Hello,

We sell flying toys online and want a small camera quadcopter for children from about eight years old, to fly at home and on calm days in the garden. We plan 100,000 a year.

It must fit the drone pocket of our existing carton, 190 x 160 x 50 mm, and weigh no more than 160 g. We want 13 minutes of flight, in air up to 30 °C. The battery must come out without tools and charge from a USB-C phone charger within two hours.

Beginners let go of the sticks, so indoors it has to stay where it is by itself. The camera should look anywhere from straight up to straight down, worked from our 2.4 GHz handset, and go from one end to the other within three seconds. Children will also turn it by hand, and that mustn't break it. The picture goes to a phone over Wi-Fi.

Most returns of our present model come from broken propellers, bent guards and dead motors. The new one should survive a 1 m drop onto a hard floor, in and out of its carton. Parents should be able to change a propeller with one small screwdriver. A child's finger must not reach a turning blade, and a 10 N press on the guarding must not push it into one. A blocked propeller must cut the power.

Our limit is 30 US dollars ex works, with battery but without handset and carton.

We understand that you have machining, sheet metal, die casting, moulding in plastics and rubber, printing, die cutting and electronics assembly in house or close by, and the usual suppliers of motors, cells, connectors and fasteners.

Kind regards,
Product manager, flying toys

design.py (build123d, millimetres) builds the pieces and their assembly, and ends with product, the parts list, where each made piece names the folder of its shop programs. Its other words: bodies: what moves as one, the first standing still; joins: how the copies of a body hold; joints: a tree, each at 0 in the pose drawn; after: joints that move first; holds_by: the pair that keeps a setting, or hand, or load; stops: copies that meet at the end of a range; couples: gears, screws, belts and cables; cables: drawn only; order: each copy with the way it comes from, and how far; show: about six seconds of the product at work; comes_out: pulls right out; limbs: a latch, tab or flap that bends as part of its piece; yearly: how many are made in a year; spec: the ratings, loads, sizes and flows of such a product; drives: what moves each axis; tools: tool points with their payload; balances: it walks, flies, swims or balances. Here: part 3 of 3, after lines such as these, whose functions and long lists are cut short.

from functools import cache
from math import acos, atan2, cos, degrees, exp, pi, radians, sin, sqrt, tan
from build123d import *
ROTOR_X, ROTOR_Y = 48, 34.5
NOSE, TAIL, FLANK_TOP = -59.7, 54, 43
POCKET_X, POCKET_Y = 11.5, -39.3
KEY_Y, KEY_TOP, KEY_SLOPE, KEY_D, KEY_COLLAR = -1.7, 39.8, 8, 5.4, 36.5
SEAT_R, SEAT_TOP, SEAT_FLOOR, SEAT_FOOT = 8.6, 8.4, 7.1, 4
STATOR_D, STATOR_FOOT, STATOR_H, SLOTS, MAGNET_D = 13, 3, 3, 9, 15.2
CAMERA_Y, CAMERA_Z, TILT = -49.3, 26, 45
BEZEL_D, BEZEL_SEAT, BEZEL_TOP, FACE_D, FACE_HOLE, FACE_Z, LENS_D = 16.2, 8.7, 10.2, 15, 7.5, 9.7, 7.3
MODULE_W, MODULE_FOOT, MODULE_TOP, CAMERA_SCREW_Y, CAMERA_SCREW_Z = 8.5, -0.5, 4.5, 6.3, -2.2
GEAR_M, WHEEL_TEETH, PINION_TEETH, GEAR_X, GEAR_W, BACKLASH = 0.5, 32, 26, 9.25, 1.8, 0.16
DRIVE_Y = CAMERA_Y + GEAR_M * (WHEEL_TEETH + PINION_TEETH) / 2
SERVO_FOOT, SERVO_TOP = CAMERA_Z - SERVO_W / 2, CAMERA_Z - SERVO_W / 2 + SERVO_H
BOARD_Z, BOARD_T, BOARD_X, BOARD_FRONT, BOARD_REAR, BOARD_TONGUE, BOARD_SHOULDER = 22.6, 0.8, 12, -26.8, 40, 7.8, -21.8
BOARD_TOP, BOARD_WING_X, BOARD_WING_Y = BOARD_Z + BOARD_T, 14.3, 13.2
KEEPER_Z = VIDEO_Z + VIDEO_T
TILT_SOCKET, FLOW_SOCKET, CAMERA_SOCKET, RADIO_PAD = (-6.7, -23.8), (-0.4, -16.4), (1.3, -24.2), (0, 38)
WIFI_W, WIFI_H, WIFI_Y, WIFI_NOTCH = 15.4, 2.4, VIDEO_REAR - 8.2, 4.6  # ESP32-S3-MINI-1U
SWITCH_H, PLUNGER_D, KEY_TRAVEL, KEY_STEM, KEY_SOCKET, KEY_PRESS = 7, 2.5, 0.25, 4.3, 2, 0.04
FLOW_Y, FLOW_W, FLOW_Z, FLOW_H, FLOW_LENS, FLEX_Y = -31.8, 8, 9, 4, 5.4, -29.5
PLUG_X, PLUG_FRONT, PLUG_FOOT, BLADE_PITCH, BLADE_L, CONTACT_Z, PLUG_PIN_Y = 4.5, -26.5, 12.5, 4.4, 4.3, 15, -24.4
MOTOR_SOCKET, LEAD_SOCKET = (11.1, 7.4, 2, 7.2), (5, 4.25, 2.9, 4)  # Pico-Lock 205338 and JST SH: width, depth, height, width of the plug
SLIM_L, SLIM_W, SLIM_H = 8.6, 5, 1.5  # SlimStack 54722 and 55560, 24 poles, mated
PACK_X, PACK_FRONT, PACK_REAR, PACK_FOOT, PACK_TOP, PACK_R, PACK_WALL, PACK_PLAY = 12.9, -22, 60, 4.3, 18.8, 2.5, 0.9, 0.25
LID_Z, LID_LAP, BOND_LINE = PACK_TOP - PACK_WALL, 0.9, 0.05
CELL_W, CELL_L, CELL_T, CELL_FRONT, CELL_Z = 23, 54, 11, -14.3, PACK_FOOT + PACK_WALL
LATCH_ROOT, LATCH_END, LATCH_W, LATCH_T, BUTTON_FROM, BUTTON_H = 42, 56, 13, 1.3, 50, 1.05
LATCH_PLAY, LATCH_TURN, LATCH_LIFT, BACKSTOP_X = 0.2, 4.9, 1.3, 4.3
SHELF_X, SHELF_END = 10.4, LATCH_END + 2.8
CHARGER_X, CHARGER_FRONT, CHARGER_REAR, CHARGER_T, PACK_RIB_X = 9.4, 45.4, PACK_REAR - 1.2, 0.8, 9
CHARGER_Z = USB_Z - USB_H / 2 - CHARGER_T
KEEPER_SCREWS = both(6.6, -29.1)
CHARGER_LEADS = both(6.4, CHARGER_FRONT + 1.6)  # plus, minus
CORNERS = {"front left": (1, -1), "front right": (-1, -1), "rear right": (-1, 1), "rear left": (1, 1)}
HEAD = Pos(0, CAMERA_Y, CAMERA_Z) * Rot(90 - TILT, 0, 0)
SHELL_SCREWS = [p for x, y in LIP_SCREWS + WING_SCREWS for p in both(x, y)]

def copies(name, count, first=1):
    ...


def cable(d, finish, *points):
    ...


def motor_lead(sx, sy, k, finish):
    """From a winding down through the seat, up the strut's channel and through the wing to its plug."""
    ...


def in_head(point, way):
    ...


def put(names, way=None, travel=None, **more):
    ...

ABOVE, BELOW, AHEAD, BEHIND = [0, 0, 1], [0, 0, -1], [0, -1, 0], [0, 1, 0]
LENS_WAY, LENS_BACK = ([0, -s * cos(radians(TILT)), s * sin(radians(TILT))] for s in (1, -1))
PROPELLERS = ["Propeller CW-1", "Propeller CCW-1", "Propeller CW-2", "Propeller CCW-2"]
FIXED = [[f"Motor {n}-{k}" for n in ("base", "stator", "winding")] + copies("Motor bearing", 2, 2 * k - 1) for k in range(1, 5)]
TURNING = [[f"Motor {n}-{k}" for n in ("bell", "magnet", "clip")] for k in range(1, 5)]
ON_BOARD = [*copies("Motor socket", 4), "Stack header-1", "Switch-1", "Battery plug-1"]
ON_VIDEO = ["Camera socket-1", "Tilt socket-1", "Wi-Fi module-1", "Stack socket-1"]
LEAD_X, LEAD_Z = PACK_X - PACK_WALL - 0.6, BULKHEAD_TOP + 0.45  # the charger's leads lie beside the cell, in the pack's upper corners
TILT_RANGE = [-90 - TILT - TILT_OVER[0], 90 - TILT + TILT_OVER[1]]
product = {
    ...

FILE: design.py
    "joints": [
        *[{"name": f"{name} rotor", "type": "hinge", "on": "body", "moves": f"{name} rotor", "at": [sx * ROTOR_X, sy * ROTOR_Y, SEAT_TOP + STATOR_FOOT], "axis": [0, 0, sx * sy]}
          for name, (sx, sy) in CORNERS.items()],
        # Just past straight down to just past straight up; the servo's potentiometer gives the angle
        {"name": "tilt", "type": "hinge", "on": "body", "moves": "wheel", "at": [0, CAMERA_Y, CAMERA_Z], "axis": [-1, 0, 0], "range": TILT_RANGE},
        # The washer, squeezed with about 3 N, slips at about 11 N mm, so a finger or a knock spares the gears, and its drag takes up the play.
        # At each start the servo turns to its lower end and then to its upper end, which slips a camera that was pushed either way into step against the stops
        {"name": "clutch", "type": "hinge", "on": "wheel", "moves": "camera", "at": [GEAR_X, CAMERA_Y, CAMERA_Z], "axis": [-1, 0, 0], "range": TILT_RANGE,
         "holds_by": ["Friction washer-1", "Tilt wheel-1"]},
        {"name": "pinion", "type": "hinge", "on": "body", "moves": "pinion", "at": [GEAR_X, DRIVE_Y, CAMERA_Z], "axis": [-1, 0, 0]},
        {"name": "key", "type": "slide", "on": "body", "moves": "key", "at": [0, KEY_Y, KEY_COLLAR], "axis": [0, 0, -1], "range": [0, KEY_TRAVEL],
         "holds_by": ["Switch plunger-1", "Switch-1"]},
        {"name": "battery", "type": "slide", "on": "body", "moves": "battery", "at": [0, TAIL, (PACK_FOOT + PACK_TOP) / 2], "axis": BEHIND, "range": [0, SHELF_END - PACK_FRONT],
         "comes_out": True, "after": {"latch": LATCH_TURN}, "holds_by": ["Battery tray-1", "Lower frame-1"]},  # the latch's button, in the frame's window
    ],
    "limbs": [{"name": "latch", "of": "Battery tray-1", "box": [[-LATCH_W / 2 - 0.3, LATCH_ROOT, PACK_FOOT - BUTTON_H], [LATCH_W / 2 + 0.3, LATCH_END + 0.3, CHARGER_Z - LATCH_LIFT + 0.1]],
               "at": [0, LATCH_ROOT, PACK_FOOT + LATCH_T / 2], "axis": [1, 0, 0], "range": [0, LATCH_TURN]}],
    "stops": [*[{"joint": "key", "at": at, "between": ["Switch plunger-1", "Switch-1"]} for at in (0, KEY_TRAVEL)],
              *[{"joint": joint, "at": at, "between": ["Camera front-1", other]} for joint in ("tilt", "clutch") for at, other in zip(TILT_RANGE, ("Lower frame-1", "Deck-1"))],
              {"joint": "battery", "at": 0, "between": ["Battery tray-1", "Lower frame-1"]}],
    "couples": [{"follows": "pinion", "drive": "tilt", "ratio": -WHEEL_TEETH / PINION_TEETH, "between": ["Tilt pinion-1", "Tilt wheel-1"]}],
    "drives": [
        *[{"joint": f"{name} rotor", "by": [f"Motor stator-{k + 1}", f"Motor bell-{k + 1}"], "rated": 0.0025, "peak": 0.0038, "speed": 156000} for k, name in enumerate(CORNERS)],
        {"joint": "tilt", "by": ["Gearmotor-1", "Gearmotor shaft-1"], "rated": 0.008, "peak": 0.02, "speed": 90},
    ],
    "tools": [{"on": "Camera lens-1", "at": list((HEAD * Pos(0, 0, BEZEL_TOP)).position), "payload_kg": 0}],
    "balances": True,
    # Rails
    #   VBAT 3.7 V, 7 A in hover and 18 A at full thrust: cell > protection board > blade plug J1. Switched off, it reaches only the main switch, the converter and the key's controller
    #   VMOT, 18 A: VBAT > main switch, which the controller arms > 1 mOhm shunt > plane of the flight board
    #   +3V3, 0.6 A from 2.5 V up: VBAT > 1.5 A fuse > buck-boost converter on the flight board > both boards, over the stack header
    #   SERVO, 0.3 A: VMOT > 0.75 A fuse > stack header. +2V8 and +1V2, 0.05 A each: regulators on the video board, from +3V3
    #   USB 5 V 1 A: switching charger in the pack > 2 A fuse > two leads > the protection board's fused tap
    # Loads
    #   Each rotor motor, 4.3 A from VMOT: its own controller, which comes programmed and cuts it when the back-EMF fails, and three half bridges > socket J2 to J5 > three leads AWG 24;
    #   no encoder or brake. The controller opens the main switch when the shunt shows more than the throttles ask
    #   Tilt servo, 0.3 A, with its own driver and potentiometer: pulses from the controller > stack header > J3 of the video board > three leads
    #   Front camera: micro-coax through the right trunnion > J2 of the video board. Flow camera: flex > J7. Inertial sensor and barometer: on the flight board
    #   The key carries only the input of its controller, under 1 mA
    #   Stop: the handset's stop key or a touch of the key disarms the main switch. Held for 2 s, the key's own controller drops +3V3 whatever the program does, and the main switch opens
    "cables": [
        *[motor_lead(sx, sy, k, finish) for sx, sy in CORNERS.values() for k, finish in ((-1, "black rubber"), (0, "#b02020 plastic"), (1, "white plastic"))],
        *[cable(0.5, finish, ("body", (TILT_SOCKET[0] + 0.6 * k, DRIVE_Y, SERVO_TOP), ABOVE), ("body", (TILT_SOCKET[0] + 0.6 * k, KEEPER_SCREWS[0][1], SERVO_TOP + 2.8), BEHIND),
                ("body", (TILT_SOCKET[0], TILT_SOCKET[1] + k, KEEPER_Z + LEAD_SOCKET[1] + 1), BELOW)) for k, finish in ((-1, "black rubber"), (0, "#b02020 plastic"), (1, "white plastic"))],
        # The camera's lead loops behind its module, so that 20 mm of it share the twist
        cable(1.3, "black rubber", in_head((3.4, 0, MODULE_FOOT), (0, 0, -1)), in_head((-0.8, 0, -4.7), (-1, 0, 0)), ("body", (-9.9, CAMERA_Y - 0.85, CAMERA_Z - 0.85), (-1, 0, 0)),
              ("body", (-13.4, CAMERA_Y + 1.8, CAMERA_Z + 1.5), (0, 1, 0.6)), ("body", (-13.3, POCKET_Y + 1, CAMERA_Z + 2.1), BEHIND), ("body", (-11.6, -32.4, KEEPER_Z + 0.6), (0.5, 0.7, 0.6)),
              ("body", (-6, -28.4, KEEPER_Z + 4), (1, 0.3, 0)), ("body", (CAMERA_SOCKET[0], CAMERA_SOCKET[1] - 1.5, KEEPER_Z + SLIM_H + 0.9), (1, 0.5, -0.6))),
        cable(0.2, "#b8701c plastic", ("body", (0, FLEX_Y, FLOW_Z + FLOW_H), ABOVE), ("body", (0, FLEX_Y, BOARD_Z), ABOVE),
              ("body", (0, PLUG_FRONT + 1, BOARD_TOP + 2.2), BEHIND), ("body", (FLOW_SOCKET[0], FLOW_SOCKET[1] - 4.4, BOARD_TOP + 0.8), BEHIND)),
        # Antennas, 31 mm each, clear of the heat spreader: along the right flank, and into the left wing
        cable(0.6, "#8a8a8c plastic", ("body", (*RADIO_PAD, BOARD_TOP), ABOVE), ("body", (-2.4, RADIO_PAD[1] + 1.4, BOARD_TOP + 2.6), (-1, 0.2, 0.3)),
              ("body", (-10.6, RADIO_PAD[1] - 4, BOARD_TOP + 3.6), (-0.3, -1, 0)), ("body", (-13.6, RADIO_PAD[1] - 20, BOARD_TOP + 3.6), (-0.15, -1, 0))),
        cable(0.8, "black rubber", ("body", ((WIFI_W - WIFI_NOTCH) / 2 + 1, WIFI_Y + (WIFI_W - WIFI_NOTCH) / 2, KEEPER_Z + 1.7), (1, 0, 0)), ("body", (13.4, -2.5, 28.6), (0.6, 0.6, -0.8)),
              ("body", (22, 2.2, 22.6), (1, 0.1, -0.3)), ("body", (36, 2.6, 20.4), (1, 0, -0.1))),
        # In the pack: the cell's tabs, and the charger's leads
        *[cable(0.3, "nickel", ("battery", (x, CELL_FRONT + 2.5, CELL_Z + CELL_T), (0, -1, 0.5)), ("battery", (x, PACK_FRONT + 6.4, LID_Z - 0.8), AHEAD)) for x in (-2.5, 2.5)],
        *[cable(0.7, finish, ("battery", (s * 9.6, PACK_FRONT + 6.4, LID_Z - 0.8), BEHIND), ("battery", (s * LEAD_X, CELL_FRONT + 6, LEAD_Z), BEHIND), ("battery", (s * LEAD_X, LATCH_ROOT, LEAD_Z), BEHIND),
                ("battery", (x, y, CHARGER_Z + CHARGER_T), (-0.5 * s, 0.3, -1))) for (x, y), s, finish in zip(CHARGER_LEADS, (1, -1), ("#b02020 plastic", "black rubber"))],
    ],
    "order": [
        put(["Lower frame-1"]),
        *[put(FIXED[k] + TURNING[k], ABOVE, 30) for k in range(4)],
        put(copies("Motor screw", 12), BELOW, 12),
        put(["Flow camera-1"], ABOVE, 20),
        put(["Flow camera pad-1"], ABOVE, 15),
        put(["Deck-1"], ABOVE, 15),
        put(copies("Deck screw", 4), ABOVE, 20),
        {"group": "flight", "steps": [put(["Flight board-1"]), put(ON_BOARD[:-2], ABOVE, 8), put(["Switch-1", "Switch plunger-1"], ABOVE, 8), put(["Battery plug-1"], BELOW, 8)]},
        put(["@flight"], ABOVE, 25),
        put(copies("Board screw", 4), ABOVE, 15),
        put(["Motor plug-1", "Motor plug-4"], [1, 0, 0], 6), put(["Motor plug-2", "Motor plug-3"], [-1, 0, 0], 6),
        {"group": "video", "steps": [put(["Video board-1"]), put(ON_VIDEO[:-1], ABOVE, 8), put(["Stack socket-1"], BELOW, 8), put(["Heat spreader-1"], ABOVE, 8)]},
        put(["@video"], ABOVE, 15),
        put(["Power key-1"], ABOVE, 15),
        {"group": "top", "steps": [put(["Upper shell-1"]), put(["Barometer foam-1"], BELOW, 15)]},
        put(["@top"], ABOVE, 30),
        put(copies("Shell screw", len(SHELL_SCREWS)), BELOW, 20),
        {"group": "drive", "steps": [put(["Gearmotor-1", "Gearmotor shaft-1"]), put(["Tilt pinion-1"], [1, 0, 0], 5)]},
        {"group": "head", "steps": [put(["Camera front-1"]), put(["Camera module-1", "Camera lens-1"], LENS_BACK, 15), put(["Camera rear-1"], LENS_BACK, 10),
                                    put(copies("Camera screw", 2), LENS_BACK, 15), put(["Bezel-1"], LENS_WAY, 5), put(["Lens face-1"], LENS_WAY, 5),
                                    put(["Friction washer-1"], [1, 0, 0], 6), put(["Tilt wheel-1"], [1, 0, 0], 6)]},
        {"group": "tilt", "steps": [put(["@head"]), put(["@drive"], BEHIND, 10)]},  # meshed in a fixture, which lowers both into their seats
        put(["@tilt"], ABOVE, 30),
        put(["Tilt keeper-1"], ABOVE, 20),
        put(copies("Keeper screw", 2), ABOVE, 15),
        put(["Camera plug-1", "Tilt plug-1"], ABOVE, 10),
        put(["Nose cover-1"], ABOVE, 20),
        put(copies("Cover screw", 2), BELOW, 35),
        put(["Icon panel-1"], ABOVE, 10),
        put(PROPELLERS, ABOVE, 15),
        put(copies("Propeller screw", 8), ABOVE, 15),
        put(copies("Guard", 2), ABOVE, 15),
        {"group": "charger", "steps": [put(["Charger board-1"]), put(["USB socket-1"], ABOVE, 5)]},
        {"group": "cell", "steps": [put(["Cell-1"]), put(["Cell pad-1"], BEHIND, 5)]},
        {"group": "pack", "steps": [put(["Battery tray-1"]), put(["@cell"], ABOVE, 15), put(["Protection board-1"], ABOVE, 15), put(["@charger"], ABOVE, 10), put(["Battery lid-1"], ABOVE, 5)]},
        put(["@pack"], BEHIND, 85),
    ],
    "show": [
        {"move": {"key": KEY_TRAVEL}, "seconds": 0.3}, {"move": {"key": 0}, "light": True, "seconds": 0.3},
        *[{"move": {"tilt": tilt, **{f"{name} rotor": turns * 360 for name in CORNERS}}, "seconds": seconds, "steady": True}
          for tilt, turns, seconds in ((-TILT, 1.5, 1), (-90 - TILT, 5, 1.5), (90 - TILT, 11, 2.4), (0, 13, 1))],
    ],
    "spec": {"size": [172, 145, 42], "grams": 122, "volts": 3.7, "watts": 25, "run_hours": 0.22},
}
